**AC servo motor, 98 mm flange**

**Who needs it and why**
- Builders of packaging, handling and small machine-tool axes. They want a compact, self-cooled synchronous servo motor that bolts to a standard face and needs only one cable.
- We make 12,000 a year.

**Ratings**
- 4.45 N m at standstill, 11.55 N m peak.
- 6,000 rpm top speed, 1.37 kW, from a 400 V three-phase drive.
- Rotor inertia at most 1.9 kg cm².
- No holding brake.

**What it must fit**
- Flange 98 mm square, spigot 95 j6 and 3 mm high. Four 9 mm holes on a 115 mm circle, for M8 socket-head screws put in from the motor's side.
- Shaft end 19 k6 x 40 mm, plain, with an M6 centre thread. A shoulder for the customer's hub lies in the flange's plane.
- The drive's cable ends in an M17 hybrid plug with 4 power and 8 signal contacts.

**Limits**
- At most 185 mm behind the flange face and 95 mm above the shaft axis.
- Motors stand side by side at 110 mm pitch.
- At most 5 kg.

**Loads and life**
- 490 N radially at the middle of the shaft end, together with 196 N axially.
- Bearings last 15,000 h at 6,000 rpm.

**Environment**
- IP65, air up to 40 °C, no fan, any mounting attitude.
- Insulation class 155.

**In use**
- The drive reads the absolute shaft angle at power-up, and the winding's temperature.
- The fitter can turn the cable outlet by hand through at least 270 degrees.
- The feedback electronics can be replaced without disturbing bearings or winding.

**Our shop and suppliers**
- We run machining, presswork, winding, assembly and test lines with our own toolroom. Regular suppliers cover castings, forgings, extrusions, mouldings, sheet metal, electronics, magnets and surface treatment.

# The design

**What the ratings ask of the air gap**

Torque comes from shear in the air gap, so bore and stack length come first. The 98 mm body leaves room for a stator 90 mm outside with a 48 mm bore. At 4.45 N m, a 40 mm stack would need 4.45 / (2π × 0.024² × 0.040) = 31 kPa, which I consider too much without a fan. A 56 mm stack brings this to 22 kPa, and the length limit allows it.

At 6,000 rpm, 1.37 kW is 1370 / 628 = 2.2 N m. Top speed therefore sets the voltage, and standstill sets the copper loss.

**Twelve teeth, eight poles**

A distributed winding gives a smoother field, but its coil heads cross each other and cost length at both ends. One coil on each of twelve teeth keeps the heads to about 11 mm beyond the stack, so the front bearing's hub can reach right up to them.

Each coil has 60 turns of 0.9 mm wire, with four in series per phase. I estimate 0.89 N m/A warm, so 5 A gives the standstill torque. The voltage induced at top speed is 0.89 / √3 × 628 = 323 V, or some 355 V with cold magnets, under a 400 V supply. A phase has about 1.5 ohm when warm, so the copper loss is 3 × 5² × 1.5 = about 110 W.

**Getting the wire onto the teeth**

With a one-piece stator, a winding needle must pass through every slot, and the slot is only about 7 mm wide near the bore. Separate teeth wind easily, but twelve joints would then decide how round the bore is, and the running gap is only 0.5 mm.

I split the stator the other way. One punched star holds all twelve teeth together by 0.5 mm bridges at their shoes. Coils are wound singly and pushed on from outside, and a yoke ring slides over the teeth's dovetails. The price is some flux leaking through the bridges and a 0.02 mm joint at each dovetail.

Both sheets are 0.5 mm electrical steel, 112 of each per motor. That is 1.3 million of each a year, which suits progressive dies. PPSU film 0.2 mm thick wraps each coil side, and moulded PPS insulators carry the wire round the stack's ends.

**A light rotor that cogs less**

Two 28 mm packs each carry eight crowned NdFeB magnets. Twelve slots and eight poles cog every 15 degrees, so the two rows are set 7.5 degrees apart. The key sits 3.75 degrees off a pole and the rear pack is turned over, so one sheet serves both.

Eight windows lie under the pole centres, where the core carries least flux round it. They remove about 0.16 kg at 15.6 mm radius, or 0.4 kg cm². Without them the rotor would come to 2.0 and miss its limit.

At top speed each 7.7 g magnet pulls outward with 0.0077 × 0.0217 × 628² = 66 N. A glass-tape bandage backs up the glue.

**One deep casting, one seam between the bearings**

A tube between two end shields needs two sealed seams, and both shift the bearings against the stator. I put flange, front bearing seat and stator bore into one casting, closed by a rear housing that carries the other bearing.

At 12,000 a year both are die cast in A380, with stock on the seats to be turned. Four slides form the front housing's outside, so its sides need no draft. The corners are cut back behind the flange holes: a 13 mm M8 head stands about 1.2 mm off the steep wall.

The stack is shrunk in, nominally 0.06 mm tight. Aluminium outgrows steel by about 0.0009 mm per kelvin across 90 mm, so a rise of some 65 K uses up the fit, or 30 K at its loosest, 0.027 mm. Retaining compound and a 3 mm pin must hold the stack from there, which needs a hot test. If the pin alone took peak torque, it would see 11.55 / 0.045 = 257 N, only 11 MPa on its groove.

**Shaft and bearings**

The bearing centres are 109 mm apart, and the load acts 39.5 mm in front of the first. The front bearing takes 490 × 148.5 / 109 = 668 N and the rear one 178 N.

- **Front:** a 6204 with a 13.5 kN rating gives (13.5 / 0.668)³ million turns, about 22,900 h at 6,000 rpm.
- **Rear:** a 6302 also takes 196 N from the shaft and 100 N from the preload spring. That is about 620 N equivalent, or roughly 20,000 h.

The rear bearing is fixed by a clamp plate and a circlip. The front one slides in its seat against a wave spring, so the shaft can grow forward. Bending in the C45 shaft peaks near the front bearing at about 25 MPa. Tripled for the relief groove's notch, that is 75 MPa against some 200 MPa in fatigue.

A bought hardened sleeve, 25 mm outside, carries the seal lip, and its end face is the customer's shoulder.

**Joining the phases as the housing closes**

Leads soldered to the winding would have to be long enough to work on with the housing open, and then be folded in blind. Instead a ring-shaped board behind the coils joins them and carries two sockets. Their plugs float 0.4 mm each way in the clamp plate.

The plugs engage over the last 7.7 mm of closing. A dowel standing 10 mm out of the seam enters first and sets the angle. Plugs and sockets are bought for 155 °C, because they run as hot as the winding.

**One cable and a turning outlet**

The bought M17 connector is rated for 15 A, against 5 A at standstill and an estimated brief peak of 14.5 A. Its outlet turns through 310 degrees between stops. That twist takes up to 8 mm of each lead, and each lead lies in a bow with at least 12 mm to spare. Earth has its own screw on the rear housing. The encoder uses four signal contacts: supply, ground and an RS-485 pair.

**Reading the angle**

A magnet in a brass hub on the shaft's end faces a sensor chip across 1.1 mm. Since the nearby rear bearing is the fixed one, shaft growth hardly changes this gap. The winding's Pt1000 leads to the same board, so its reading needs no contacts of its own. A drawn steel screen covers the middle of the board's back.

**Assembly and service**

1. The wound stator drops into the warmed front housing along its key groove.
2. The rear housing is built up with bearing, plate, connector and leads, then pressed onto the finished rotor.
3. That unit enters the front housing and four M4 screws close the seam.
4. Shaft seal, encoder and cover follow.

Four M3 screws release the cover. The encoder board then comes out while the motor stays closed.

**Check against the brief**

- **Standstill torque, 4.45 N m:** to be tested in 40 °C air. The skin is about 0.065 m² and sheds some 50 W at 60 K above the air, so the other 60 W must leave through the machine's face. What face the buyer has is still to be asked.
- **Peak torque, 11.55 N m, and 1.37 kW at 400 V:** to be tested. I estimate 14.5 A for the peak, from cold. Iron loss at 400 Hz and seal friction have yet to be worked out.
- **Speed, 6,000 rpm:** not shown yet. Whether 400 V covers the cold 355 V plus the drop under load must be calculated, then tested.
- **Inertia:** met by calculation, at 1.64 of 1.9 kg cm².
- **Mass:** estimated at 4.5 of 5 kg, to be weighed.
- **Size:** met, at 167 of 185 mm behind the flange, 82.3 of 95 mm above the axis and 98.2 of 110 mm across the nameplate. The outlet reaches 34 mm from its swivel axis, so it stays inside these limits.
- **Flange, shaft end and plug:** met as drawn, with 98 mm square, 95 j6 x 3, 9 mm holes on 115 mm, 19 k6 x 40 with M6, and 4 + 8 contacts. Ordinary 16 mm washers do not fit the corner recesses.
- **Shaft loads and bearing life:** met for fatigue by calculation, at about 20,000 h against 15,000 h. Grease life in hot bearings may be shorter and is to be calculated and tested.
- **IP65:** to be tested. There are O-rings at the seam, cover and connector. The seal lip runs at π × 0.025 × 100 = 7.9 m/s.
- **Any attitude:** met for the bearings, as an upright rotor adds only about 9 N to the 296 N axially. Water standing on the seal with the shaft up is to be tested.
- **Insulation class 155:** to be tested on wound stators. FR4 is usually rated for 130 °C, so the connection board needs a 155 °C grade.
- **Absolute angle and winding temperature:** the sensors are fitted, but the board's electronics for RS-485 and the Pt1000 aren't in the model yet; accuracy is to be tested.
- **Outlet:** met, at 310 degrees against 270.
- **Encoder replacement:** met.
- **No holding brake:** met; none is fitted.

The weakest spot is the shrink fit. At its tightest and at -20 °C, I estimate that the casting's corners reach their proof stress. Thicker corners or a lighter fit must cure that before release, and then it needs a cold test.

design.py (build123d, millimetres) builds the pieces and their assembly, and ends with product, the parts list, where each made piece names the folder of its shop programs. Its other words: bodies: what moves as one, the first standing still; joins: how the copies of a body hold; joints: a tree, each at 0 in the pose drawn; holds_by: the pair that keeps a setting, or hand, or load; flexible: thin and springy; stops: copies that meet at the end of a range; cables: drawn only; order: each copy with the way it comes from, and how far; show: about six seconds of the product at work; stands: false if it is held, hung or bolted down; mounted: what a wall, door or bench holds; in_place: wound, tied or threaded where it sits; carries: the load of its use; yearly: how many are made in a year; spec: the ratings, loads, sizes and flows of such a product; drives: what moves each axis; tolerances: datums, sizes and fits that matter, by piece. Part 1 of 2:

FILE: design.py
"""Self-cooled synchronous servo motor, 98 mm flange, 4.45 N m at standstill, 6000 rpm.

Pieces are built about Z, the shaft's axis, with +Z toward the shaft end and +Y toward the connector.
"""

import math
from functools import cache

from build123d import *


# ---- Flange, form B5 (IEC 60072), and shaft end (DIN 748-3)
FLANGE, FLANGE_T, FLANGE_R = 98, 8.5, 8
MOUNT_PCD, MOUNT_HOLE = 115, 9  # for M8 socket screws on ISO 7092 washers, 15 across, which the corner recesses are sized for
SPIGOT_D, SPIGOT_H, SPIGOT_J6 = 95, 3, [-0.009, 0.013]
END_D, END_L = 19, 40
AXIS_H = FLANGE / 2

# ---- Outside of the housings
FRONT_L, REAR_L, COVER_L = 105, 46.5, 15
SEAM, COVER_JOINT = -FRONT_L, -FRONT_L - REAR_L
SLIDE_DRAFT, REAR_DRAFT, CORE_DRAFT = 0.6, 0.6, 1.2
STOCK = 0.5  # on machined faces of the castings
EDGE_BREAK = 0.3  # on the cut edges of the flange's face, spigot and seal boss
TOP_HALF, WALL_LEAN = 31.7, 8  # top flat, and the steep wall that falls from it
RIB_X, RIB_Y, SIDE_HALF = 45.8, 32.2, 19.2  # screw ribs and side flats
EDGE_R, RECESS_R, ROOT_R = 2.5, 5, 0.8
LUG_T, LUG_ROOT, LUG_HOLE, SEAM_CHAMFER = 5.5, 2.5, 4.3, 0.5
ARM_L, SHOULDER_ROUND, STEP_R = 39, 3, 3.5  # top and bottom arms of the rear housing
NECK_R, NECK_HALF = 44.5, 38.8
SIDE_END, COVER_HALF = 45.3, 45.1  # the side flats curve in to this at the cover
COVER_T, BULGE_HALF, BULGE_CROWN, BULGE_DRAFT = 5.5, 33, 23.5, 7
BADGE = (40, 7, 0.5)
SCREW_X, SCREW_Y = 41.8, 28.2
HOUSING_SCREWS = [(x, y) for x in (-SCREW_X, SCREW_X) for y in (-SCREW_Y, SCREW_Y)]
COVER_SCREWS = [(x, y) for x in (-25.5, 25.5) for y in (-33.5, 33.5)]

# ---- Connector, M17 x 1 with quick lock
SWIVEL_Z, PAD, PAD_TOP = -19.5, 28, 51  # from the seam
BASE_PITCH, BASE_T, BASE_H = 22.6, 4.7, 11
ELBOW_D, ELBOW_UP, ELBOW_L, ELBOW_RIB = 19.5, 10.3, 18, (8, 2)
NOSE_D, NOSE_L, NOSE_THREAD = 15.5, 16, 17
SWIVEL_RANGE = [-110, 200]

# ---- Stator: 12 slots, four coils a phase in star. The coils are wound singly and slid onto a star of teeth, and the yoke closes over them
# 60 turns of 0.9 wire (0.99 over its enamel) lie in six layers and fill 72% of a coil's side: warm, 0.89 N m/A, 320 V at 6000 rpm and 110 W of copper loss at 5 A
SLOTS, SHEET, SHEETS = 12, 0.5, 112
STACK = SHEET * SHEETS
STACK_FRONT = -35.5
STACK_REAR = STACK_FRONT - STACK
STATOR_D, STATOR_BORE, SHRINK = 90, 48, 0.06  # a bonded shrink fit: retaining compound for 180 C and a key hold the stack when hot
STATOR_J7 = [-0.013, 0.022]  # limits of the housing's bore
TOOTH_W, SHOE_X, YOKE_X, SLOT_R = 6.6, 25.7, 39.5, 0.4
BRIDGE_W, BRIDGE_T = 2.4, 0.5  # from shoe to shoe
DOVETAIL_NECK, DOVETAIL_L, DOVETAIL_PLAY = 5.8, 1.3, 0.02
PHASE_ANGLE = 225  # the phase socket stands over the second tooth
TOOTH_ANGLES = [PHASE_ANGLE + (k - 1) * 360 / SLOTS for k in range(SLOTS)]
PHASES = "VUW"  # of the teeth and the socket's poles, by rising angle: fed in the order U, V, W, the shaft turns clockwise as seen from its end (IEC 60034-8)
PIN_D, PIN_L, PIN_PLAY, PIN_ANGLE = 3, 16, 0.1, TOOTH_ANGLES[9]  # the key at the stack's front end; it runs down a cast groove as the stack goes in
LINER_T, LINER_R, LINER_PLAY, LINER_OVER = 0.2, 0.3, 0.05, (3, 8)  # it stands out of the stack by the first on the tooth, and by the second round the coil's head
SADDLE_H, SADDLE_PLAY, INNER_WALL, OUTER_WALL = 4, 0.1, (1.4, 10.4, 8), (1.5, 5.4, 11)
TURNS, WIRE_D, COIL_ENDS, TINNED_D, COIL_HOLE = 60, 0.9, [(37.5, 4), (37.5, -4)], 1.1, 1.4
SENSOR_X, SENSOR_PADS, SENSOR_HOLE = 30, [(30.8, -1.25), (30.8, 1.25)], 0.9
BOARD_T = 1.6
RING_D, RING_BORE, RING_Z = 83, 49, STACK_REAR - SADDLE_PLAY - OUTER_WALL[2]

# ---- Sockets on the connection board, whose plugs float in the clamp plate and meet them as the housing closes
# Angle, radius, poles, pitch, pin, and the socket's length and width
PHASE_PAIR = (PHASE_ANGLE, 28, 3, 7.62, 1.3, (22.4, 7.6))
WINDING_PAIR = (PHASE_ANGLE - 45, 27, 2, 2.5, 0.6, (8.6, 5.4))
MATE_H, MATE_WALL, MATE_FLOOR, MATE_LEAD = 11, 1, 2.5, 0.6
MATE_PLAY, MATE_FLOAT, MATE_SHORT, PIN_RING = 0.1, 0.4, 0.8, 0.3  # a side in the socket, a side in the plate, above the socket's floor; a pin's play in the board

# ---- Rotor: 8 poles, two keyed packs with a row of crowned magnets each, 1.64 kg cm2
POLES, SKEW = 8, 7.5  # the key lies half the skew off a pole, and the rear pack is turned over
PACK, MAGNET_L = STACK / 2, STACK / 2 - 0.6  # packs are built to their height within half a sheet
CORE_D, PLATE_BORE, PLATE_PRESS, CORE_PLAY = 40.4, 22, 0.04, 0.04  # the balancing plates are pressed on the seat, the packs bonded
CORE_SEAT = PLATE_BORE + PLATE_PRESS
KEY_W, KEY_R, KEY_PLAY = 3, 9.5, 0.03  # the shaft's keyway and the radius of its floor
RIB_W, RIB_H = 1.2, 0.7
LIGHTENING = [(12.8, 4.3, 0.8), (16, 5.6, 0.8), (18.7, 0, 2)]  # half a window under each pole
MAGNET_T, MAGNET_EDGE, GLUE = 3, 1.2, 0.05
ROTOR_D, TAPE_T, PLATE_T = CORE_D + 2 * MAGNET_T, 0.3, 1.9

# ---- Bearings and seals, as bore, outside and width. Both bearings last 20,000 h at 6000 rpm under the shaft's rated 490 N and 196 N
SLEEVE = (20, 25, 12.5)  # hardened track for the seal, pressed on with retaining compound up to the front bearing; its face is the shaft end's shoulder
FRONT_BEARING, FRONT_RING, FRONT_BEARING_Z = (20, 47, 14), 28.6, -SLEEVE[2]  # 6204, floating
REAR_BEARING, REAR_RING, REAR_BEARING_Z = (15, 42, 13), 23.6, -17  # 6302, fixed; from the seam
SEAL, SEAL_Z, SPRING = (25, 35, 7), -1.5, (38.8, 46.4, 2)  # seal and boss stand back from the shoulder, clear of a hub
CIRCLIP_GROOVE, CIRCLIP_T = 14.3, 1  # DIN 471
CORD, GROOVE_W, GROOVE_DEPTH = 1.5, 2, 1.15  # O-rings of cover and connector, squeezed 23%
SEAM_CORD, SEAM_GROOVE_W, SEAM_GROOVE_DEPTH = 1.2, 1.6, 0.9  # O-ring of the seam, squeezed 25%; the faces round it bear metal on metal
SEAM_GROOVE_R, SEAM_INSET = 46.8, 2.1  # its middle line, round the spigot and along the top arms
K6 = 0.01  # the middle of the shaft seats' tolerance
K6_LIMITS = {END_D: (0.002, 0.015), FRONT_BEARING[0]: (0.002, 0.015), REAR_BEARING[0]: (0.001, 0.012)}  # ISO 286

# ---- Inside of the housings
FRONT_WALL, FRONT_HUB_R, FRONT_HUB_END, FRONT_RIBS = (-1, -5), 27.5, -25, 6
FLANGE_POCKET, POCKET_DEPTH = [(46.6, 16.2, 1.2), (46.6, 33.5, 2), (36.9, 33.5, 1.5)], 5
FLUTES = [(42.5, 60, 14), (36.9, 33, 18)]  # radius, angle and width; they core the corners out as far as the flange's back, 3.5 short of its pockets
PILOT_D, PILOT_L, PILOT_BORE, PILOT_PLAY = 90.4, 4.5, 85, 0.04
DOWEL_AT, DOWEL_D, DOWEL_L, DOWEL_SUNK, DOWEL_PLAY = (27.6, -44.1), 2.5, 16, 6, 0.03  # it clocks the rear housing before the plugs meet
BOARD_RECESS = 3  # in the rear housing's face, for air round the live pads
REAR_WALL, PAD_RIB = 4.8, (6, 41.6, -4.5)  # ribs for the connector's blind screw holes: width, underside, front end
SHIELD, SHIELD_HUB_R, SHIELD_BORE, SHIELD_LIP = (-35, -39), 24.4, 35, 2.5
HUB_SCREWS = [(25.5, a) for a in (30, 150, 270)]
WINDOWS = [(-32, 0, 7, 12), (32, 0, 7, 12)]  # x, y, width, height: sensor leads, encoder leads
LEAD_HOLE, EARTH_AT, EARTH_Z = 15.4, (16.5, -27.5), -31
COVER_GROOVE = [(42.3, 15.3, 5), (32.3, 15.3, 4), (30.3, 26.6, 4), (22.4, 30.2, 5), (18, 37.3, 6), (0, 43.5, 40)]  # a quarter of its middle line
COVER_LAND, COVER_LIP, COVER_WALL = 2.1, (1.4, 2), 2.5
CLAMP_BORE, CLAMP_T, CLAMP_NIP = 35, 1.9, 0.15  # the bearing stands so far out of its seat, and the plate springs over it
NAMEPLATE, NAMEPLATE_Z = (26, 60, 0.2), -58

# ---- Shaft and encoder
COLLAR_D, WAIST_D = 26, 20.6
FRONT_SHOULDER, REAR_SEAT = FRONT_BEARING_Z - FRONT_BEARING[2], SEAM + REAR_BEARING_Z
SHAFT_END = REAR_SEAT - REAR_BEARING[2] - 3
HUB_D, HUB_L, HUB_WEB, HUB_PILOT, POLE_MAGNET = 14, 8.8, 2, (8, 4), (8, 3)
CARRIER_H, CARRIER_WALL = 5, 2
CARRIER_ROOT = CARRIER_WALL / 2  # radius at the pilot's root, which lies in the shield's recess; the far side has one wall more
ENCODER_Z = SEAM + SHIELD[1] - CARRIER_H
ENCODER_D, POST_HOLE, CARRIER_PLAY = 60, 5.4, 0.2
SCREEN_R, SCREEN_H, SCREEN_T, SCREEN_BEND, SCREEN_RIM = 18.7, 7, 0.76, (3, 2.5), 20.4
SOCKET_R, SIGNAL_PITCH, SIGNAL_HOLE = 25.3, 2, 0.8
LINK_SOCKET, PROBE_SOCKET = (4, 0), (2, 180)  # poles, angle

# ---- Tapped holes: size, thread depth, drill depth
PITCH = {3: 0.5, 4: 0.7, 6: 1}
HOUSING_TAP, COVER_TAP, CLAMP_TAP, BOARD_TAP = (4, 12, 15), (3, 7.5, 9.3), (3, 7.5, 11), (3, 10, 12)
END_TAP, HUB_TAP, BASE_TAP = (6, 16, 21), (3, 11.5, 14), (3, 6.2, 7.6)


def tan(degrees):
    return math.tan(math.radians(degrees))


def polar(r, degrees):
    return r * math.cos(math.radians(degrees)), r * math.sin(math.radians(degrees))


def turned(corner, degrees):
    """A corner (x, y) or (x, y, radius), turned about the origin."""
    v = Vector(*corner[:2]).rotate(Axis.Z, degrees)
    return (v.X, v.Y, *corner[2:])


def both_sides(corners):
    """An outline from its half above the X axis."""
    return [*corners, *((x, -y, *r) for x, y, *r in reversed(corners) if y)]


def four_sides(corners):
    """An outline from its first quarter."""
    return both_sides([*corners, *((-x, y, *r) for x, y, *r in reversed(corners) if x)])


def outline(corners):
    """The face inside the corners (x, y) or (x, y, radius)."""
    spots, bends = [Vector(*c[:2]) for c in corners], []
    for k, p in enumerate(spots):
        radius = corners[k][2] if len(corners[k]) > 2 else 0
        a, b = (spots[k - 1] - p).normalized(), (spots[(k + 1) % len(spots)] - p).normalized()
        half = math.radians(a.get_angle(b)) / 2
        reach, inset = radius / math.tan(half), radius / math.sin(half) - radius
        bends.append((p + a * reach, p + (a + b).normalized() * inset, p + b * reach) if radius else (p,))
    edges = []
    for bend, following in zip(bends, bends[1:] + bends[:1]):
        if len(bend) == 3:
            edges.append(Edge.make_three_point_arc(*bend))
        if (following[0] - bend[-1]).length > 1e-5:
            edges.append(Edge.make_line(bend[-1], following[0]))
    face = Face(Wire(edges))
    return face if face.normal_at().Z > 0 else -face


def lathed(corners):
    """The solid that the corners (r, z) or (r, z, radius) sweep about Z."""
    return Solid.revolve(Plane.XZ * outline(corners), 360, Axis.Z)


def at_z(z):
    return Plane.XY.offset(z)


def edges_at(shape, z):
    return shape.edges().filter_by(lambda e: abs(e.bounding_box().min.Z - z) < 0.01 and abs(e.bounding_box().max.Z - z) < 0.01)


def mirrored(x, y):
    return [(x * i, y * j) for i in (-1, 1) for j in (-1, 1)]


MOUNT_HOLES = [polar(MOUNT_PCD / 2, 45 + 90 * k) for k in range(4)]
POSTS = [polar(*place) for place in HUB_SCREWS]


def wall_x(y):
    """Where the steep wall of a corner recess stands at the height y, at the flange."""
    return TOP_HALF + (AXIS_H - y) * tan(WALL_LEAN)


def body_corners(inset=0):
    """Side flats, screw ribs, corner recesses and top flats."""
    side, rib, shelf, wall = AXIS_H - inset, RIB_X - inset, RIB_Y - inset, inset / math.cos(math.radians(WALL_LEAN))
    return four_sides([(side, SIDE_HALF - 0.9 - inset / 2, EDGE_R - inset), (rib, SIDE_HALF + 0.7 - inset / 2, 1 + inset), (rib, shelf, EDGE_R - inset),
                       (wall_x(shelf) - wall, shelf, RECESS_R + inset), (wall_x(side) - wall, side, EDGE_R - inset)])


@cache
def front_skin():
    """Four slides form the outside, so only the flange's back has draft."""
    with BuildPart() as skin:
        with BuildSketch(Plane.YZ):
            back = [(y, -FLANGE_T - (MOUNT_HOLES[0][1] - abs(y)) * tan(SLIDE_DRAFT)) for y in (-FLANGE, 0, FLANGE)]
            add(outline([*back, (FLANGE, STOCK), (-FLANGE, STOCK)]))
        extrude(amount=FLANGE, both=True)
        extrude(outline(body_corners(-0.03)), amount=SEAM - STOCK)
        fillet(skin.edges().filter_by(lambda e: abs(e.center().Z + FLANGE_T) < 1 and e.length < FLANGE / 1.5 and max(abs(e.center().X), abs(e.center().Y)) < AXIS_H + 1), ROOT_R)
        with BuildSketch(at_z(STOCK)):
            RectangleRounded(FLANGE, FLANGE, FLANGE_R)
        extrude(amount=SEAM - 2, mode=Mode.INTERSECT)
        with BuildPart(mode=Mode.SUBTRACT):  # the chamfer at the seam
            with BuildSketch(at_z(SEAM - STOCK)):
                Rectangle(2 * FLANGE, 2 * FLANGE)
            extrude(amount=SEAM_CHAMFER + 2 * STOCK)
            for z, inset in ((SEAM - STOCK, SEAM_CHAMFER + STOCK), (SEAM + SEAM_CHAMFER + STOCK, -STOCK)):
                with BuildSketch(at_z(z)):
                    add(outline(body_corners(inset)))
            loft(ruled=True, mode=Mode.SUBTRACT)
    return skin.part


def rear_inset(z):
    return (STOCK - z) * tan(REAR_DRAFT)


@cache
def rear_skin():
    """Rear housing and cover behind the screw lugs, as one body, from the seam."""
    end = -REAR_L - COVER_L - 1
    with BuildPart(mode=Mode.PRIVATE) as step:
        with BuildSketch(at_z(-LUG_T)):
            Rectangle(2 * FLANGE, FLANGE - 2 * rear_inset(-LUG_T))
        extrude(amount=LUG_T - ARM_L, taper=REAR_DRAFT)
        fillet(edges_at(step, -ARM_L).filter_by(Axis.X), SHOULDER_ROUND)
        with BuildSketch(at_z(-ARM_L)) as neck:
            Circle(NECK_R)
            Rectangle(2 * NECK_R, 2 * NECK_HALF)
            fillet(neck.vertices().filter_by(lambda v: abs(v.X) < TOP_HALF and abs(v.Y) > NECK_HALF - 1), 6)
        extrude(amount=end + ARM_L, taper=REAR_DRAFT)
        fillet(edges_at(step, -ARM_L).filter_by(lambda e: abs(e.center().X) < NECK_R - 1 and abs(e.center().Y) < NECK_R + 0.1), STEP_R)
    with BuildPart() as skin:
        with BuildSketch(at_z(-LUG_T)):
            add(outline(four_sides([(wall_x(0), 0), (wall_x(FLANGE), FLANGE)])))
            offset(amount=-rear_inset(-LUG_T), kind=Kind.INTERSECTION)
        extrude(amount=end + LUG_T, taper=REAR_DRAFT)
        add(step.part, mode=Mode.INTERSECT)
        steep = skin.faces().filter_by(lambda f: abs(f.normal_at().X) > 0.95)
        fillet([e for f in steep for e in f.edges() if abs(e.center().Y) > NECK_HALF - 2], EDGE_R + 0.1)
        root = AXIS_H - rear_inset(-LUG_T)
        for z in (-LUG_T, (end - LUG_T) / 2, end):
            sag = (root - SIDE_END + (LUG_T - REAR_L) * tan(REAR_DRAFT)) * ((z + LUG_T) / (REAR_L - LUG_T)) ** 2
            with BuildSketch(at_z(z)):
                RectangleRounded(2 * (AXIS_H - rear_inset(z) - sag), 2 * (SIDE_HALF - rear_inset(z)), EDGE_R + 0.2)
        loft()
        fillet(skin.edges().filter_by(lambda e: e.length > REAR_L and 30 < abs(e.center().X) < 38 and abs(e.center().Y) < SIDE_HALF), 3)
    return skin.part


def tapped(size, thread, depth):
    """A blind tapped hole from z = 0 down, with the drill's point."""
    core = (size - PITCH[size]) / 2
    return lathed([(0, 0), (size / 2 + 0.3, 0), (size / 2, -0.3), (size / 2, -thread), (core, -thread), (core, -depth), (0, -depth - core * tan(20))])


def reamed(d, depth):
    """A blind hole for a dowel from z = 0 down, with its lead-in and the drill's point."""
    return lathed([(0, 0), (d / 2 + 0.3, 0), (d / 2, -0.3), (d / 2, -depth), (d / 2 - 0.1, -depth), (d / 2 - 0.1, -depth - 1), (0, -depth - 1 - (d / 2 - 0.1) * tan(20))])


def core_pin(mouth, top, bottom, draft=1.5):
    """A tapered pin of the die, from the z of its root to the z of its tip."""
    return lathed([(0, top), (mouth / 2, top), (mouth / 2 - abs(top - bottom) * tan(draft), bottom), (0, bottom)])


# ---------------------------------------------------------------- Front housing

SPRING_FLOOR, SEAL_FLOOR = FRONT_BEARING_Z + SPRING[2], SEAL_Z - SEAL[2]
SPIGOT_TURNED = [(SPIGOT_D / 2 - 0.5, SPIGOT_H), (SPIGOT_D / 2, SPIGOT_H - 0.5), (SPIGOT_D / 2, 0)]
SEAL_SEAT = [(SEAL[1] / 2 + 0.4, SEAL_Z), (SEAL[1] / 2, SEAL_Z - 1), (SEAL[1] / 2, SEAL_FLOOR)]
STATOR_SEAT = [(PILOT_D / 2 + 0.4, SEAM), (PILOT_D / 2, SEAM + 1), (PILOT_D / 2, STACK_REAR - 4), (STATOR_D / 2, STACK_REAR - 3), (STATOR_D / 2, STACK_FRONT)]
FRONT_SEAT = [(FRONT_BEARING[1] / 2 + 0.6, FRONT_HUB_END), (FRONT_BEARING[1] / 2 + 0.01, FRONT_HUB_END + 1), (FRONT_BEARING[1] / 2 + 0.01, SPRING_FLOOR)]
SHAFT_WAY_R, SHAFT_WAY_Z, SHOULDER_R = 14.5, (SEAL_FLOOR + SPRING_FLOOR) / 2, STATOR_D / 2 - 1.2
SEAL_BOSS_R, DISH_R = SEAL[1] / 2 + 3.3, 44.8
PIN_AT = polar(STATOR_D / 2, PIN_ANGLE)


def cast_spigot():
    with BuildPart() as spigot:
        with BuildSketch():
            Circle(SPIGOT_D / 2 + 0.6)
        extrude(amount=SPIGOT_H + STOCK, taper=3)
    return spigot.part


def flange_cores():
    """What the die's flange half forms: the dish inside the spigot, the seal's seat, the mounting holes and a pocket on each side of them.
    The pockets lie too near the spigot for a chamfer mill, so their mouths are cast with the break."""
    seal, top = SEAL[1] / 2, SPIGOT_H + STOCK
    dish = lathed([(0, top), (DISH_R, top), (DISH_R - 0.4, FRONT_WALL[0], 0.8), (SEAL_BOSS_R + 5.7, FRONT_WALL[0], 2), (SEAL_BOSS_R + 3.2, -5.5, 1.2), (SEAL_BOSS_R + 0.3, -5.5, 1),
                   (SEAL_BOSS_R, SEAL_Z + STOCK), (seal - 0.3, SEAL_Z + STOCK), (seal - 0.7, SEAL_FLOOR + STOCK, 0.5), (SHAFT_WAY_R + 0.1, SEAL_FLOOR + STOCK),
                   (SHAFT_WAY_R, SHAFT_WAY_Z), (0, SHAFT_WAY_Z)])
    with BuildPart() as pockets:
        for flare, depth, draft in ((0, POCKET_DEPTH, 4), (STOCK + EDGE_BREAK, 2 * EDGE_BREAK, 45)):
            with BuildSketch(at_z(STOCK)):
                with PolarLocations(0, 4):
                    add([outline(FLANGE_POCKET), outline([(y, x, r) for x, y, r in FLANGE_POCKET])])
                offset(amount=flare)
            extrude(amount=-depth - STOCK, taper=draft)
        add(cast_spigot(), mode=Mode.SUBTRACT)
    return [dish, *pockets.solids(), *(Pos(*p) * core_pin(MOUNT_HOLE - 0.3, 1, -FLANGE_T - 0.2) for p in MOUNT_HOLES)]


@cache
def front_room():
    seat, bore, mouth = FRONT_BEARING[1] / 2, STATOR_D / 2, SEAM - 1
    with BuildPart() as room:
        add(lathed([(0, mouth), (bore - 0.05, mouth), (bore - 0.9, STACK_FRONT - STOCK), (SHOULDER_R, STACK_FRONT - STOCK), (SHOULDER_R - 0.6, FRONT_WALL[1], 1),
                    (FRONT_HUB_R + 0.7, FRONT_WALL[1], 1), (FRONT_HUB_R, FRONT_HUB_END, 1), (seat - 0.3, FRONT_HUB_END), (seat - 0.9, SPRING_FLOOR - STOCK, 0.5),
                    (SHAFT_WAY_R + 0.1, SPRING_FLOOR - STOCK), (SHAFT_WAY_R, SHAFT_WAY_Z), (0, SHAFT_WAY_Z)]))
        for r, angle, d in FLUTES:
            neck = d / 2 - (STACK_FRONT - STOCK - mouth) * tan(SLIDE_DRAFT)
            flute = lathed([(0, mouth), (d / 2, mouth), (neck, STACK_FRONT - STOCK), (neck - 0.35, -FLANGE_T, 1), (0, -FLANGE_T)])
            for way in (angle, -angle, 180 + angle, 180 - angle):
                add(Rot(0, 0, way) * Pos(r, 0) * Rot(0, 0, 180) * flute)
        with BuildSketch(at_z(STACK_FRONT + STOCK)):  # the key's groove, which its draft opens to a funnel
            with Locations(Pos(*PIN_AT) * Rot(0, 0, PIN_ANGLE) * Pos(-1.5, 0)):
                SlotCenterToCenter(3, PIN_D + 2 * PIN_PLAY)
        extrude(amount=mouth - STACK_FRONT - STOCK, taper=-SLIDE_DRAFT)
        with BuildSketch(at_z(FRONT_WALL[1] + 1)):
            with Locations(*[Rot(0, 0, a) * Pos(39, 0) for a in range(0, 360, 360 // FRONT_RIBS)]):
                Rectangle(26, 3.4)
        extrude(amount=-13, taper=2.5, mode=Mode.SUBTRACT)
    return room.part


@cache
def front_casting():
    with BuildPart() as casting:
        add([front_skin(), cast_spigot()])
        add([*flange_cores(), front_room()], mode=Mode.SUBTRACT)
    return casting.part


def make_front_housing():
    with BuildPart() as housing:
        add(front_casting())
        add(lathed([(40, SPIGOT_H), *SPIGOT_TURNED, (FLANGE, 0), (FLANGE, 5), (40, 5)]), mode=Mode.SUBTRACT)
        add(lathed([(0, 1), (SEAL_BOSS_R + 1, 1), (SEAL_BOSS_R + 1, SEAL_Z), *SEAL_SEAT, (0, SEAL_FLOOR)]), mode=Mode.SUBTRACT)
        add(lathed([(0, SEAM - 2), (FLANGE, SEAM - 2), (FLANGE, SEAM), *STATOR_SEAT, (0, STACK_FRONT)]), mode=Mode.SUBTRACT)
        add(lathed([(0, FRONT_HUB_END), *FRONT_SEAT, (0, SPRING_FLOOR)]), mode=Mode.SUBTRACT)
        with Locations(*MOUNT_HOLES):
            Hole(MOUNT_HOLE / 2, FLANGE_T + 1)
        face, boss = (housing.faces().filter_by(Plane.XY).sort_by_distance((r, 0, z))[0] for r, z in ((AXIS_H, 0), (SEAL_BOSS_R, SEAL_Z)))
        mouths = face.edges().filter_by(GeomType.CIRCLE).filter_by(lambda e: math.isclose(e.radius, MOUNT_HOLE / 2))
        chamfer([*face.outer_wire().edges(), *mouths, *boss.outer_wire().edges()], EDGE_BREAK)
        add(lathed([(DISH_R + EDGE_BREAK, SPIGOT_H), (DISH_R - 1, SPIGOT_H), (DISH_R - 1, SPIGOT_H - 1 - EDGE_BREAK)]), mode=Mode.SUBTRACT)
        with Locations(*[Location((x, y, SEAM), (180, 0, 0)) for x, y in HOUSING_SCREWS]):
            add(tapped(*HOUSING_TAP), mode=Mode.SUBTRACT)
        with Locations(Location((*DOWEL_AT, SEAM), (180, 0, 0))):
            add(reamed(DOWEL_D, DOWEL_SUNK), mode=Mode.SUBTRACT)
    return housing.part


# ---------------------------------------------------------------- Rear housing with bearing shield, from the seam

SHIELD_FLOOR, HUB_FACE = REAR_BEARING_Z - REAR_BEARING[2], REAR_BEARING_Z - CLAMP_NIP
PILOT_TURNED = [((PILOT_D - PILOT_PLAY) / 2 - 0.5, PILOT_L), ((PILOT_D - PILOT_PLAY) / 2, PILOT_L - 0.8), ((PILOT_D - PILOT_PLAY) / 2, 0)]
REAR_SEAT_TURNED = [(REAR_BEARING[1] / 2 + 0.5, HUB_FACE), (REAR_BEARING[1] / 2, HUB_FACE - 0.5), (REAR_BEARING[1] / 2, SHIELD_FLOOR),
                    (SHIELD_BORE / 2, SHIELD_FLOOR), (SHIELD_BORE / 2, SHIELD_FLOOR - SHIELD_LIP - 1)]
PAD_PLANE = Plane((0, PAD_TOP, SWIVEL_Z), x_dir=(0, 0, 1), z_dir=(0, 1, 0))
PAD_WALL = PAD_TOP - AXIS_H + REAR_WALL + 1
BASE_SCREWS = mirrored(BASE_PITCH / 2, BASE_PITCH / 2)


def groove_face(grow):
    """The face inside the cover's groove line, grown by so much."""
    with BuildSketch() as face:
        add(outline(four_sides(COVER_GROOVE)))
        offset(amount=grow)
    return face.sketch


def seam_line():
    """The middle of the seam's groove: round the spigot inside the screws, up the steep walls and across the top flats."""
    diagonal, top = SEAM_GROOVE_R * math.sqrt(2), AXIS_H - SEAM_INSET
    y = (diagonal - wall_x(0) + SEAM_INSET) / (1 - tan(WALL_LEAN))
    return outline(four_sides([(diagonal, 0, SEAM_GROOVE_R), (diagonal - y, y, 4), (wall_x(top) - SEAM_INSET, top, 3)])).outer_wire()


@cache
def shield_room():
    """The room in front of the shield, with the bearing's hub and the bosses standing in it, and the windows through the shield."""
    top, face, seat, arm = PILOT_L + 1, HUB_FACE + STOCK, REAR_BEARING[1] / 2, SIDE_HALF - REAR_WALL + 1
    with BuildPart() as room:
        with BuildSketch(at_z(top)):
            add(outline(four_sides([(PILOT_BORE / 2 + 0.7, 0, 30), (PILOT_BORE / 2 - 2, arm, 3), (wall_x(arm) - REAR_WALL + 1, arm, 6),
                                    (TOP_HALF - REAR_WALL + 1.4, PILOT_D / 2 + 0.3, 4)])))
        extrude(amount=SHIELD[0] - top, taper=CORE_DRAFT)
        fillet(edges_at(room, SHIELD[0]), 1)
        add(Pos(*DOWEL_AT, 0) * lathed([(0, STOCK), (2.8, STOCK), (3.6, SHIELD[0] - 1), (0, SHIELD[0] - 1)]), mode=Mode.SUBTRACT)
        add(lathed([(0, top), (PILOT_BORE / 2 + 0.4, top), (PILOT_BORE / 2, -BOARD_RECESS, 1), (0, -BOARD_RECESS)]))
        add(lathed([(0, SHIELD[0] - 1), (SHIELD_HUB_R + 1.6, SHIELD[0] - 1), (SHIELD_HUB_R + 0.5, SHIELD[0] + 0.6, 1), (SHIELD_HUB_R, face), (0, face)]), mode=Mode.SUBTRACT)
        with BuildSketch(at_z(SHIELD[0] - 1)):
            with Locations(*POSTS):
                Circle(3.7)
            with Locations(*[Rot(0, 0, a) * Pos(r - 3, 0) for r, a in HUB_SCREWS]):
                Rectangle(6, 4.4)
        extrude(amount=face - SHIELD[0] + 1, taper=1.6, mode=Mode.SUBTRACT)
        wide, underside, front = PAD_RIB
        for x in (-BASE_PITCH / 2, BASE_PITCH / 2):
            for z in (front, SHIELD[0] - 1):
                grow = (front - z) * tan(CORE_DRAFT)
                with BuildSketch(Plane((x, underside + 4, z))):
                    RectangleRounded(wide + 2 * grow, 8 + 2 * grow, 1 + grow)
            loft(ruled=True, mode=Mode.SUBTRACT)
        add(Pos(*EARTH_AT) * core_pin(9, SHIELD[0] - 1, EARTH_Z, 4), mode=Mode.SUBTRACT)
        add(lathed([(0, face), (seat - 0.3, face), (seat - 0.8, SHIELD_FLOOR + STOCK, 0.5), (SHIELD_BORE / 2 - 0.4, SHIELD_FLOOR + STOCK),
                    (SHIELD_BORE / 2 - 0.6, SHIELD_FLOOR - SHIELD_LIP), (0, SHIELD_FLOOR - SHIELD_LIP)]))
        add(Pos(*EARTH_AT) * core_pin(3.1, EARTH_Z, SHIELD[1]))
        with BuildSketch(at_z(SHIELD[0])):
            for x, y, wide, high in WINDOWS:
                with Locations((x, y)):
                    RectangleRounded(wide, high, 2.5)
        extrude(amount=SHIELD[1] - SHIELD[0], taper=3)
    return room.part


@cache
def encoder_room():
    with BuildPart() as room:
        extrude(Pos(0, 0, -REAR_L - 1) * groove_face(-COVER_LAND), amount=REAR_L + 1 + SHIELD[1], taper=2.5)
        fillet(edges_at(room, SHIELD[1]), 0.8)
        lip = SHIELD_FLOOR - SHIELD_LIP
        add(lathed([(0, SHIELD[1]), (SHIELD_BORE / 2 + 3, SHIELD[1]), (SHIELD_BORE / 2 + 2.6, lip, 1), (0, lip)]))
        for x, y in COVER_SCREWS:
            add(Pos(x, y) * core_pin(2.5, -REAR_L - 1, COVER_TAP[1] - REAR_L))
    return room.part


def lead_hole():
    r = LEAD_HOLE / 2
    return PAD_PLANE * lathed([(0, 1), (r + 1.6, 1), (r, -0.6), (r - 0.4, -PAD_WALL - 1), (0, -PAD_WALL - 1)])


@cache
def rear_casting():
    with BuildPart(mode=Mode.PRIVATE) as lugs:
        add(rear_skin())
        with BuildSketch(at_z(-LUG_T)):
            Rectangle(2 * FLANGE, 2 * FLANGE)
        extrude(amount=LUG_T + STOCK)
        fillet(edges_at(lugs, -LUG_T).filter_by(lambda e: max(abs(e.center().X), abs(e.center().Y)) < AXIS_H + 1), LUG_ROOT)
        extrude(Pos(0, 0, STOCK) * outline(body_corners()), amount=-LUG_T - STOCK - LUG_ROOT - 1, taper=REAR_DRAFT, mode=Mode.INTERSECT)
    with BuildPart() as casting:
        add([rear_skin(), lugs.part])
        split(bisect_by=at_z(-REAR_L - STOCK))
        add(lathed([(0, 0), (PILOT_D / 2 + 0.7, 0), (PILOT_D / 2 + 0.4, PILOT_L + STOCK), (0, PILOT_L + STOCK)]))
        with Locations((0, 0, STOCK)):  # the spigot stands on the side walls only
            Box(TOP_HALF * 1.5, FLANGE, 2 * PILOT_L, align=(Align.CENTER, Align.CENTER, Align.MIN), mode=Mode.SUBTRACT)
        with BuildSketch(PAD_PLANE.offset(-3)):
            RectangleRounded(PAD + 0.4, PAD + 0.4, 3)
        extrude(amount=3 + STOCK, taper=4)
        fillet(casting.edges(Select.LAST).filter_by(lambda e: e.bounding_box().max.Y < AXIS_H and e.length < PAD and abs(e.center().X) < PAD / 2 + 1), ROOT_R)
        add([shield_room(), encoder_room(), lead_hole()], mode=Mode.SUBTRACT)
    return casting.part


def make_rear_housing():
    with BuildPart() as housing:
        add(rear_casting())
        add(lathed([(0, PILOT_L), *PILOT_TURNED, (FLANGE, 0), (FLANGE, 8), (0, 8)]), mode=Mode.SUBTRACT)
        add(lathed([(0, 0), (30, 0), (30, HUB_FACE), *REAR_SEAT_TURNED, (0, REAR_SEAT_TURNED[-1][1])]), mode=Mode.SUBTRACT)
        split(bisect_by=at_z(-REAR_L))
        split(bisect_by=PAD_PLANE, keep=Keep.BOTTOM)
        with Locations(*HOUSING_SCREWS):
            Hole(LUG_HOLE / 2, LUG_T)
        with Locations(DOWEL_AT):
            add(reamed(DOWEL_D + DOWEL_PLAY, DOWEL_L - DOWEL_SUNK + 1), mode=Mode.SUBTRACT)
        with BuildSketch():
            add(Face(seam_line().offset_2d(SEAM_GROOVE_W / 2)))
            add(Face(seam_line().offset_2d(-SEAM_GROOVE_W / 2)), mode=Mode.SUBTRACT)
        extrude(amount=-SEAM_GROOVE_DEPTH, mode=Mode.SUBTRACT)
        with Locations(*[(x, y, HUB_FACE) for x, y in POSTS]):
            add(tapped(*CLAMP_TAP), mode=Mode.SUBTRACT)
        with Locations(*[Location((x, y, SHIELD[1]), (180, 0, 0)) for x, y in POSTS]):
            add(tapped(*BOARD_TAP), mode=Mode.SUBTRACT)
        with Locations(*[Location((x, y, -REAR_L), (180, 0, 0)) for x, y in COVER_SCREWS]):
            add(tapped(*COVER_TAP), mode=Mode.SUBTRACT)
        with Locations((*EARTH_AT, EARTH_Z)):
            Hole(4 / 2, EARTH_Z - SHIELD[1])
        with Locations(*[PAD_PLANE.location * Pos(*place) for place in BASE_SCREWS]):
            add(tapped(*BASE_TAP), mode=Mode.SUBTRACT)
    return housing.part


# ---------------------------------------------------------------- Rear cover, from its joint; used as cast

@cache
def cover_hollows():
    """The room for the encoder, the O-ring's groove and the screw holes."""
    with BuildPart(mode=Mode.PRIVATE) as bulge:
        with BuildSketch(at_z(COVER_WALL - COVER_T + 0.5)):
            add(outline(four_sides([(38.2, 11.3, 1.8), (28.8, 11.3, 6), (27, 17.8, 4), (0, BULGE_CROWN - 1, 90)])))
        extrude(amount=COVER_T - COVER_L, taper=4)
        with BuildSketch(Plane.XZ):
            add(outline([(SIDE_END, 0), (-SIDE_END, 0), (-SIDE_END, -3), (2.5 - BULGE_HALF, -COVER_L + 1), (BULGE_HALF - 2.5, -COVER_L + 1), (SIDE_END, -3)]))
        extrude(amount=FLANGE, both=True, mode=Mode.INTERSECT)
    with BuildPart() as room:
        extrude(Pos(0, 0, COVER_LIP[1]) * groove_face(-COVER_LAND - 0.2 - COVER_LIP[0]), amount=COVER_WALL - COVER_T - COVER_LIP[1], taper=3)
        add(bulge.part)
    groove = Solid.extrude(groove_face(GROOVE_W / 2).face() - groove_face(-GROOVE_W / 2).face(), (0, 0, -GROOVE_DEPTH))
    return [room.part, groove, *(Pos(*p) * core_pin(3.7, 0, -COVER_T) for p in COVER_SCREWS)]


def make_rear_cover():
    with BuildPart(mode=Mode.PRIVATE) as bulge:
        with BuildSketch(at_z(-COVER_T)):
            add(outline(four_sides([(FLANGE, SIDE_HALF), (BULGE_HALF + 2, SIDE_HALF, 20), (0, BULGE_CROWN + 3, 125)])))
        extrude(amount=COVER_T - COVER_L, taper=BULGE_DRAFT)
        with BuildSketch(at_z(-COVER_T)):
            Rectangle(3 * FLANGE, 2 * FLANGE)
        extrude(amount=COVER_T)
        fillet(edges_at(bulge, -COVER_T).filter_by(lambda e: abs(e.center().X) < FLANGE - 5 and abs(e.center().Y) < AXIS_H), 3.5)
        fillet(edges_at(bulge, -COVER_L).filter_by(lambda e: abs(e.center().X) < FLANGE - 5), 0.8)
    with BuildPart() as cover:
        with Locations((0, 0, REAR_L)):
            add(rear_skin())
        add(bulge.part, mode=Mode.INTERSECT)
        with BuildSketch(Plane.XZ):
            half = [(COVER_HALF, 1), (COVER_HALF, -COVER_T - 1), (BULGE_HALF - 1.5, -COVER_L - 1)]
            add(outline([*half, *((-x, z) for x, z in reversed(half))]))
        extrude(amount=FLANGE, both=True, mode=Mode.INTERSECT)
        fillet(edges_at(cover, -COVER_T).filter_by(lambda e: abs(e.center().Y) > BULGE_CROWN + 5), ROOT_R)
        with BuildSketch(at_z(-COVER_L)):  # plain pad for the maker's name
            RectangleRounded(*BADGE[:2], 1)
        extrude(amount=-BADGE[2], taper=10)
        extrude(groove_face(-COVER_LAND - 0.2), amount=COVER_LIP[1], taper=8)
        add(cover_hollows(), mode=Mode.SUBTRACT)
    return cover.part


# ---------------------------------------------------------------- Rotor

CORE_FRONT, CORE_REAR = STACK_FRONT + PLATE_T, STACK_REAR - PLATE_T
POLE_ANGLES = [SKEW / 2 + k * 360 / POLES for k in range(POLES)]
# Diameter, front, rear and lead-in of each step, from the output end
SHAFT_STEPS = [(END_D + K6, END_L, 0, 0.8), (FRONT_BEARING[0] + K6, 0, FRONT_SHOULDER, 0.4), (COLLAR_D, FRONT_SHOULDER, CORE_FRONT, 0.3),
               (CORE_SEAT, CORE_FRONT, CORE_REAR - 1.5, 0.8), (WAIST_D, CORE_REAR - 1.5, REAR_SEAT, 0.3),
               (REAR_BEARING[0] + K6, REAR_SEAT, SHAFT_END, 0.5)]
RELIEF_W, RELIEF_DEPTH = 1.5, 0.25
# Root diameter, front and width: the wheel's run-out at each ground shoulder, and the circlip's groove
SHAFT_GROOVES = [(END_D - 2 * RELIEF_DEPTH, RELIEF_W, RELIEF_W), (FRONT_BEARING[0] - 2 * RELIEF_DEPTH, FRONT_SHOULDER + RELIEF_W, RELIEF_W),
                 (REAR_BEARING[0] - 2 * RELIEF_DEPTH, REAR_SEAT, RELIEF_W), (CIRCLIP_GROOVE, REAR_SEAT - REAR_BEARING[2], CIRCLIP_T + 0.1)]
CENTRE_HOLE = (9.6, 6.4, 5)  # DIN 332-2, M6: mouth, counterbore and its depth
HUB_SEAT = (HUB_PILOT[0] + 1.4, HUB_PILOT[0], HUB_PILOT[1] + 0.5)


def shaft_profile():
    """(r, z) from the output end to the encoder end; each step's lead-in faces away from the collar."""
    points = []
    for d, front, rear, lead in SHAFT_STEPS:
        r = d / 2
        points += [(r - lead, front), (r, front - lead)] if front >= FRONT_SHOULDER else [(r, front)]
        points += [(r, rear + lead), (r - lead, rear)] if rear < CORE_FRONT else [(r, rear)]
    return points


def make_shaft():
    mouth, sink, sink_depth = CENTRE_HOLE
    with BuildPart() as shaft:
        add(lathed([(0, END_L), *shaft_profile(), (0, SHAFT_END)]))
        for d, front, width in SHAFT_GROOVES:
            add(lathed([(d / 2, front), (COLLAR_D, front), (COLLAR_D, front - width), (d / 2, front - width)]), mode=Mode.SUBTRACT)
        with Locations((0, 0, END_L)):
            add(tapped(*END_TAP), mode=Mode.SUBTRACT)
            CounterSinkHole(sink / 2, mouth / 2, sink_depth, 60)
        with Locations(Location((0, 0, SHAFT_END), (180, 0, 0))):
            add(tapped(*HUB_TAP), mode=Mode.SUBTRACT)
            CounterSinkHole(HUB_TAP[0] / 2, HUB_SEAT[0] / 2, HUB_TAP[1], 60)
            Hole(HUB_SEAT[1] / 2, HUB_SEAT[2])
        with BuildSketch(Plane.YZ.offset(KEY_R)):  # the keyway is open toward the rear, where the packs go on
            SlotCenterPoint((0, (STACK_FRONT + REAR_SEAT) / 2), (0, STACK_FRONT), KEY_W)
        extrude(amount=CORE_SEAT, mode=Mode.SUBTRACT)
    return shaft.part


def rotor_outline():
    """Eight arcs for the magnets, with a rib between each two."""
    r = CORE_D / 2
    foot = math.sqrt(r ** 2 - (RIB_W / 2) ** 2)
    half = 180 / POLES - math.degrees(math.asin(RIB_W / 2 / r))
    rib = [turned(c, 180 / POLES) for c in ((foot, -RIB_W / 2), (r + RIB_H, -RIB_W / 2, 0.25), (r + RIB_H, RIB_W / 2, 0.25), (foot, RIB_W / 2))]
    return [turned(c, a) for a in POLE_ANGLES for c in [(r / math.cos(math.radians(half)), 0, r - 0.02), *rib]]


def rotor_bore():
    """The bore, as three arcs, and the key that stands in it on X."""
    r, half = (CORE_SEAT + CORE_PLAY) / 2, KEY_W / 2 - KEY_PLAY
    start = math.degrees(math.asin(half / r))
    step = (180 - start) / 3
    corner = r / math.cos(math.radians(step))
    return both_sides([(KEY_R + 0.15, half, 0.25), polar(r, start), (*polar(corner, start + step), r - 0.001), (-corner, 0, r - 0.001)])


def make_rotor_lamination():
    with BuildPart() as sheet:
        with BuildSketch():
            add(outline(rotor_outline()))
            add(outline(rotor_bore()), mode=Mode.SUBTRACT)
            with PolarLocations(0, POLES, POLE_ANGLES[0]):
                add(outline(both_sides(LIGHTENING)), mode=Mode.SUBTRACT)
        extrude(amount=SHEET)
    return sheet.part


def make_magnet():
    r = CORE_D / 2
    half = 180 / POLES - math.degrees(math.asin((RIB_W / 2 + GLUE) / r))
    foot = Vector(polar(r, half))
    edge = foot + Vector(polar(MAGNET_EDGE, 180 / POLES))
    with BuildPart() as magnet:
        with BuildSketch():
            with BuildLine():
                ThreePointArc((foot.X, -foot.Y), (r, 0), foot)
                Line(foot, edge)
                ThreePointArc(edge, (r + MAGNET_T, 0), (edge.X, -edge.Y))
                Line((edge.X, -edge.Y), (foot.X, -foot.Y))
            make_face()
        extrude(amount=MAGNET_L)
    return magnet.part


def washer(bore, outside, thickness):
    with BuildPart() as ring:
        with BuildSketch():
            Circle(outside / 2)
            Circle(bore / 2, mode=Mode.SUBTRACT)
        extrude(amount=thickness)
    return ring.part


def make_balancing_plate():
    # Each rotor is balanced by holes and putty of its own in these plates; they are drawn plain
    return washer(PLATE_BORE, ROTOR_D, PLATE_T)


def make_magnet_bandage():
    return washer(ROTOR_D, ROTOR_D + 2 * TAPE_T, CORE_FRONT - CORE_REAR)


def hub_outside():
    """(r, z) from the pilot's tip to the magnet's end; z = 0 lies on the shaft's end."""
    r, pilot, long = HUB_D / 2, HUB_PILOT[0] / 2 - 0.015, HUB_PILOT[1]
    return [(pilot - 0.4, long), (pilot, long - 0.4), (pilot, 0), (r - 0.3, 0), (r, -0.3), (r, 0.3 - HUB_L), (r - 0.3, -HUB_L)]


def hub_bore():
    """(r, z) from the magnet's pocket, past the room for the screw's head, to the pilot's tip."""
    pocket, floor = POLE_MAGNET[0] / 2 + GLUE, POLE_MAGNET[1] - HUB_L
    return [(pocket + 0.3, -HUB_L), (pocket, 0.3 - HUB_L), (pocket, floor), (3, floor), (3, -HUB_WEB), (1.7, -HUB_WEB), (1.7, HUB_PILOT[1])]


def make_encoder_hub():
    with BuildPart() as hub:
        with BuildSketch(Plane.XZ):
            add(outline(hub_outside() + hub_bore()))
        revolve(axis=Axis.Z)
    return hub.part


def make_encoder_magnet():
    with BuildPart() as magnet:
        Cylinder(POLE_MAGNET[0] / 2, POLE_MAGNET[1], align=(Align.CENTER, Align.CENTER, Align.MIN))
        chamfer(magnet.edges().filter_by(GeomType.CIRCLE), 0.2)
    return magnet.part


# ---------------------------------------------------------------- Stator; a tooth points along X, a slot lies half a pitch beside it

HALF_PITCH = 180 / SLOTS


def slot_edge(x, gap):
    """Half the width, at x along a tooth, that leaves this gap to the next tooth."""
    return x * tan(HALF_PITCH) - gap / 2 / math.cos(math.radians(HALF_PITCH))


def dovetail(play):
    """One side of a tooth's end, from the yoke's inner face outward, so much larger all round."""
    return [(YOKE_X, DOVETAIL_NECK / 2 + play, 0.25), (YOKE_X + DOVETAIL_L + play, TOOTH_W / 2 + play, 0.25)]


def star_outline():
    """Twelve teeth that hang together at their shoes."""
    root = (STATOR_BORE / 2 + BRIDGE_T, -BRIDGE_W / 2, 0.25)
    neck, tip = dovetail(0)
    flank = [tip, (*neck[:2], 0), (YOKE_X - 0.8, TOOTH_W / 2), (SHOE_X, TOOTH_W / 2, SLOT_R), (SHOE_X, slot_edge(SHOE_X, BRIDGE_W), 0.25), turned(root, HALF_PITCH)]
    return [turned(c, k * 360 / SLOTS) for k in range(SLOTS) for c in both_sides(flank[::-1])[::-1]]


def make_stator_lamination():
    with BuildPart() as sheet:
        with BuildSketch():
            add(outline(star_outline()))
            Circle(STATOR_BORE / 2, mode=Mode.SUBTRACT)
        extrude(amount=SHEET)
    return sheet.part


def yoke_bore():
    """A flat behind each coil, with the notch for its tooth."""
    notch = both_sides(dovetail(DOVETAIL_PLAY))[::-1]
    return [turned(c, k * 360 / SLOTS) for k in range(SLOTS) for c in (*notch, (YOKE_X, slot_edge(YOKE_X, 0), SLOT_R))]


def pin_notch():
    """The key's seat in the rim, behind the tooth on X."""
    half = PIN_D / 2 + 0.02
    return both_sides([(STATOR_D / 2 + 0.6, half), (STATOR_D / 2 - half, half, half - 0.3)])


def make_yoke_lamination():
    with BuildPart() as sheet:
        with BuildSketch():
            Circle((STATOR_D + SHRINK) / 2)
            add([outline(yoke_bore()), outline(pin_notch())], mode=Mode.SUBTRACT)
        extrude(amount=SHEET)
    return sheet.part


FLANK, FLAP_X = TOOTH_W / 2 + LINER_PLAY, YOKE_X - LINER_PLAY
LAP_X = FLAP_X - LINER_T - LINER_PLAY
COIL_X, COIL_GAP = (SHOE_X + LINER_T, LAP_X - LINER_T), 2 * (LINER_PLAY + LINER_T)


def liner_line(inset):
    """Once round a coil's side, so far inside the film's outer face: along the yoke, the tooth, the shoe and the next phase, and over the yoke again."""
    radius, gap, lap, shoe, flap = LINER_R + LINER_T - inset, 2 * (LINER_PLAY + inset), LAP_X - inset, SHOE_X + inset, FLAP_X - inset
    return [(lap, slot_edge(LAP_X, COIL_GAP) - 0.6), (lap, FLANK + inset, radius), (shoe, FLANK + inset, radius), (shoe, FLANK + 1),
            (shoe, slot_edge(shoe, gap), radius), (flap, slot_edge(flap, gap), radius), (flap, FLANK + 1)]


def make_slot_liner():
    """About the stack's middle. Its long flap is folded over the finished coil and laps 5 mm, so that two films part the phases and no wire sees iron.
    The part on the tooth is shorter, so that the wire can turn over the insulator."""
    with BuildPart() as liner:
        for stretch, over in zip((slice(None, 4), slice(3, None)), LINER_OVER):
            with BuildSketch():
                add(outline(liner_line(0)[stretch] + liner_line(LINER_T)[stretch][::-1]))
            extrude(amount=STACK / 2 + over, both=True)
    return liner.part


def make_tooth_insulator():
    """Its outer wall is narrower than the tooth's neck, so that the yoke passes over it."""
    with BuildPart() as cap:
        with BuildSketch(Plane.YZ.offset(SHOE_X - 0.7)):
            add(outline([(FLANK, 0), (FLANK - 0.05, SADDLE_H, 1.2), (0.05 - FLANK, SADDLE_H, 1.2), (-FLANK, 0)]))
        extrude(amount=COIL_X[1] - SHOE_X + 1)
        for x, (thick, wide, high) in ((SHOE_X - INNER_WALL[0] / 2, INNER_WALL), (COIL_X[1] + OUTER_WALL[0] / 2, OUTER_WALL)):
            with BuildSketch():
                with Locations((x, 0)):
                    RectangleRounded(thick, wide, 0.5)
            extrude(amount=high, taper=1)
    return cap.part


def coil_build(x):
    """How thick the winding lies on the tooth at x."""
    return slot_edge(x, COIL_GAP) - FLANK - LINER_T

def make_coil():
    """About the stack's middle; both ends of the wire, stripped and dipped in solder, rise through the connection board."""
    wide, long = 2 * (FLANK + LINER_T), STACK + 2 * (SADDLE_PLAY + SADDLE_H)
    with BuildPart() as coil:
        for x in COIL_X:
            with BuildSketch(Plane.YZ.offset(x)):
                RectangleRounded(wide + 2 * coil_build(x), long + 2 * coil_build(x), 1 + coil_build(x))
        loft(ruled=True)
        with BuildSketch(Plane.YZ):
            RectangleRounded(wide, long, 1)
        extrude(amount=STATOR_D, mode=Mode.SUBTRACT)
        fillet(coil.edges().group_by(Axis.X)[0] + coil.edges().group_by(Axis.X)[-1], WIRE_D / 2)
        with BuildSketch(at_z(-long / 2 - 1)):
            with Locations(*COIL_ENDS):
                Circle(TINNED_D / 2)
        extrude(amount=SADDLE_H + 1 - OUTER_WALL[2] - BOARD_T - 0.7)
    return coil.part


def pin_row(poles, pitch):
    return [(k - (poles - 1) / 2) * pitch for k in range(poles)]


def on_board(point, angle):
    """A point of the frame that lies at this angle, on the connection board, which is fitted turned over about Y."""
    x, y = turned(point, angle)
    return -x, y


def pair_pins(pair):
    angle, r, poles, pitch = pair[:4]
    return [on_board((r, y), angle) for y in pin_row(poles, pitch)]


def make_connection_board():
    """Its underside, z = 0, lies on the insulators."""
    with BuildPart() as board:
        add(washer(RING_BORE, RING_D, BOARD_T))
        with Locations(*[on_board(end, a) for a in TOOTH_ANGLES for end in COIL_ENDS]):
            Hole(COIL_HOLE / 2)
        for pair in (PHASE_PAIR, WINDING_PAIR):
            with Locations(*pair_pins(pair)):
                Hole((pair[4] + PIN_RING) / 2)
        with Locations(*[on_board(pad, WINDING_PAIR[0]) for pad in SENSOR_PADS]):
            Hole(SENSOR_HOLE / 2)
    return board.part


def make_temperature_sensor():
    with BuildPart() as sensor:
        Box(2.6, 4.4, 1.3, align=(Align.CENTER, Align.CENTER, Align.MIN))
        fillet(sensor.edges().group_by(Axis.Z)[-1], 0.3)
    return sensor.part


# ---------------------------------------------------------------- Bearing clamp, encoder, nameplate

CLAMP_EAR = 4.6


def clamp_outline():
    """Three ears on a ring, and between the last two a shelf for the plugs, as corners with radii."""
    tip = HUB_SCREWS[0][0] + CLAMP_EAR
    first, second, third = ([turned(c, a) for c in ((tip, -3.6, 4), (tip, 3.6, 4), (*polar(25, 60), 30))] for _, a in HUB_SCREWS)
    shelf = [turned((32.5, -7, 4), WINDING_PAIR[0]), turned((34, -13, 4), PHASE_ANGLE), turned((34, 13, 4), PHASE_ANGLE)]
    return [*first, *second[:2], *shelf, *third[1:]]


def plug_tail(pair):
    """Length and width of the part of a floating plug that stands in the clamp plate."""
    long, wide = pair[5]
    return long - 3, wide - 2.4


def plug_window(pair):
    long, wide = (size / 2 + MATE_FLOAT for size in plug_tail(pair))
    return [turned((pair[1] + x, y, r), pair[0]) for x, y, r in four_sides([(wide, long, 1)])]


def make_clamp_plate():
    with BuildPart() as plate:
        with BuildSketch():
            add(outline(clamp_outline()))
            Circle(CLAMP_BORE / 2, mode=Mode.SUBTRACT)
            with Locations(*POSTS):
                Circle(3.4 / 2, mode=Mode.SUBTRACT)
            add([outline(plug_window(pair)) for pair in (PHASE_PAIR, WINDING_PAIR)], mode=Mode.SUBTRACT)
        extrude(amount=CLAMP_T)
    return plate.part


CARRIER_PILOT = SHIELD[1] - SHIELD_FLOOR + 0.5


def make_encoder_carrier():
    """Centred in the shield's bore; z = 0 lies on the shield, and it is fitted turned over about Y."""
    pilot, collar = (SHIELD_BORE - CARRIER_PLAY) / 2, (POST_HOLE - CARRIER_PLAY) / 2
    with BuildPart() as carrier:
        with BuildSketch():
            Circle(pilot + 4.8)
            for post in POSTS:
                SlotCenterPoint(Vector(post) * 0.8, post, 8.6)
        extrude(amount=CARRIER_WALL, taper=1.5)
        add(lathed([(0, CARRIER_PILOT), (pilot - 0.5, CARRIER_PILOT), (pilot - 0.03, CARRIER_PILOT + 0.5), (pilot + 0.05, 0), (0, 0)]))
        fillet(edges_at(carrier, 0).filter_by(GeomType.CIRCLE).sort_by(SortBy.LENGTH)[-1], CARRIER_ROOT)
        with Locations(*POSTS):
            add(lathed([(0, 1), (3.9, 1), (3.8, CARRIER_H), (collar, CARRIER_H), (collar - 0.02, CARRIER_H + 0.9), (collar - 0.3, CARRIER_H + 1.2), (0, CARRIER_H + 1.2)]))
            add(core_pin(3.4, CARRIER_H + 1.2, 0, 0.8), mode=Mode.SUBTRACT)
        add(lathed([(0, CARRIER_PILOT), (pilot - CARRIER_WALL, CARRIER_PILOT), (pilot - CARRIER_WALL + 0.2, CARRIER_WALL, CARRIER_ROOT + CARRIER_WALL),
                    (pilot + CARRIER_WALL, CARRIER_WALL), (0, CARRIER_WALL + 1)]), mode=Mode.SUBTRACT)
    return carrier.part


def socket_place(angle):
    """A signal socket on the encoder board, at an angle as seen from the shaft end."""
    return Rot(0, 0, 90 - angle) * Pos(0, SOCKET_R)


def make_encoder_board():
    """Its underside, z = 0, faces the magnet; it is fitted turned over about Y."""
    with BuildPart() as board:
        Cylinder(ENCODER_D / 2, BOARD_T, align=(Align.CENTER, Align.CENTER, Align.MIN))
        with Locations(*POSTS):
            Hole(POST_HOLE / 2)
        with Locations(*[socket_place(a) * Pos(x, 0) for poles, a in (LINK_SOCKET, PROBE_SOCKET) for x in pin_row(poles, SIGNAL_PITCH)]):
            Hole(SIGNAL_HOLE / 2)
    return board.part


def screen_line(outer, reach):
    """(r, z) of the pot's inner or outer face, from the axis to the flange's edge."""
    t, (nose, lip) = SCREEN_T * outer, SCREEN_BEND
    return [(0, SCREEN_H + t), (SCREEN_R + t, SCREEN_H + t, nose + t), (SCREEN_R + t, t, lip + SCREEN_T - t), (reach, t)]


def make_encoder_screen():
    with BuildPart() as screen:
        add(lathed(screen_line(False, ENCODER_D) + screen_line(True, ENCODER_D)[::-1]))
        with BuildSketch(at_z(-1)):
            Circle(SCREEN_RIM)
            for post in POSTS:
                SlotCenterPoint(Vector(post) * 0.7, post, 8.6)
            with Locations(*POSTS):
                Circle(3.2 / 2, mode=Mode.SUBTRACT)
        extrude(amount=SCREEN_H + 3, mode=Mode.INTERSECT)
    return screen.part


def make_nameplate():
    with BuildPart() as label:
        with BuildSketch():
            RectangleRounded(*NAMEPLATE[:2], 2)
        extrude(amount=NAMEPLATE[2])
    return label.part


# ---------------------------------------------------------------- Bought parts

def screw(d, length, head, height, key):
    with BuildPart() as bolt:
        add(lathed([(0, -length), (d * 0.38, -length), (d / 2, d * 0.12 - length), (d / 2, 0), (head / 2, 0), (head / 2, height, d / 8), (0, height)]))
        with BuildSketch(at_z(height)):
            RegularPolygon(key / 2, 6, major_radius=False)
        extrude(amount=-0.55 * height, mode=Mode.SUBTRACT)
    return bolt.part


def collar_screw(d, length, collar, height, key):
    with BuildPart() as bolt:
        add(lathed([(0, -length), (d * 0.38, -length), (d / 2, d * 0.12 - length), (d / 2, 0), (collar / 2, 0), (collar / 2, 0.4 * height), (collar * 0.38, 0.4 * height),
                    (collar / 4, height, d / 3), (0, height)]))
        with BuildSketch(at_z(height)):
            RegularPolygon(key / 2, 6, major_radius=False)
        extrude(amount=-0.65 * height, mode=Mode.SUBTRACT)
    return bolt.part


def dowel(d, length):
    with BuildPart() as pin:
        Cylinder(d / 2, length, align=(Align.CENTER, Align.CENTER, Align.MIN))
        chamfer(pin.edges().filter_by(GeomType.CIRCLE), 0.3)
    return pin.part


def make_seal_sleeve():
    bore, outside, width = SLEEVE
    return lathed([(bore / 2, 0, 0.3), (outside / 2, 0, 0.3), (outside / 2, width - 1), (outside / 2 - 0.35, width), (bore / 2, width, 0.3)])


def raceway(r, width):
    return [(r, width * 0.3), (r - width * 0.2, width / 2, width * 0.27), (r, width * 0.7)]


def inner_ring(size, land):
    bore, _, width = size
    return lathed([(bore / 2, 0, 0.5), (land / 2, 0), *raceway(land / 2, width), (land / 2, width), (bore / 2, width, 0.5)])


def outer_ring(size, land):
    """With its balls, cage and shields as one."""
    _, outside, width = size
    r, rim, lip = outside / 2, outside / 2 - (outside - land) / 6, land / 2 + 0.02
    return lathed([(lip, 0.3), (rim, 0.3), (rim, 0), (r, 0, 0.5), (r, width, 0.5), (rim, width), (rim, width - 0.3), (lip, width - 0.3), *raceway(lip, width)[::-1]])


def o_ring(bore):
    with BuildPart() as ring:
        Torus((bore + CORD) / 2, CORD / 2)
    return ring.part


def laid_o_ring(path, cord):
    """As it lies in its groove."""
    with BuildPart() as ring:
        with BuildSketch(Plane(path @ 0, z_dir=path % 0)):
            Circle(cord / 2)
        sweep(path=path)
    return ring.part
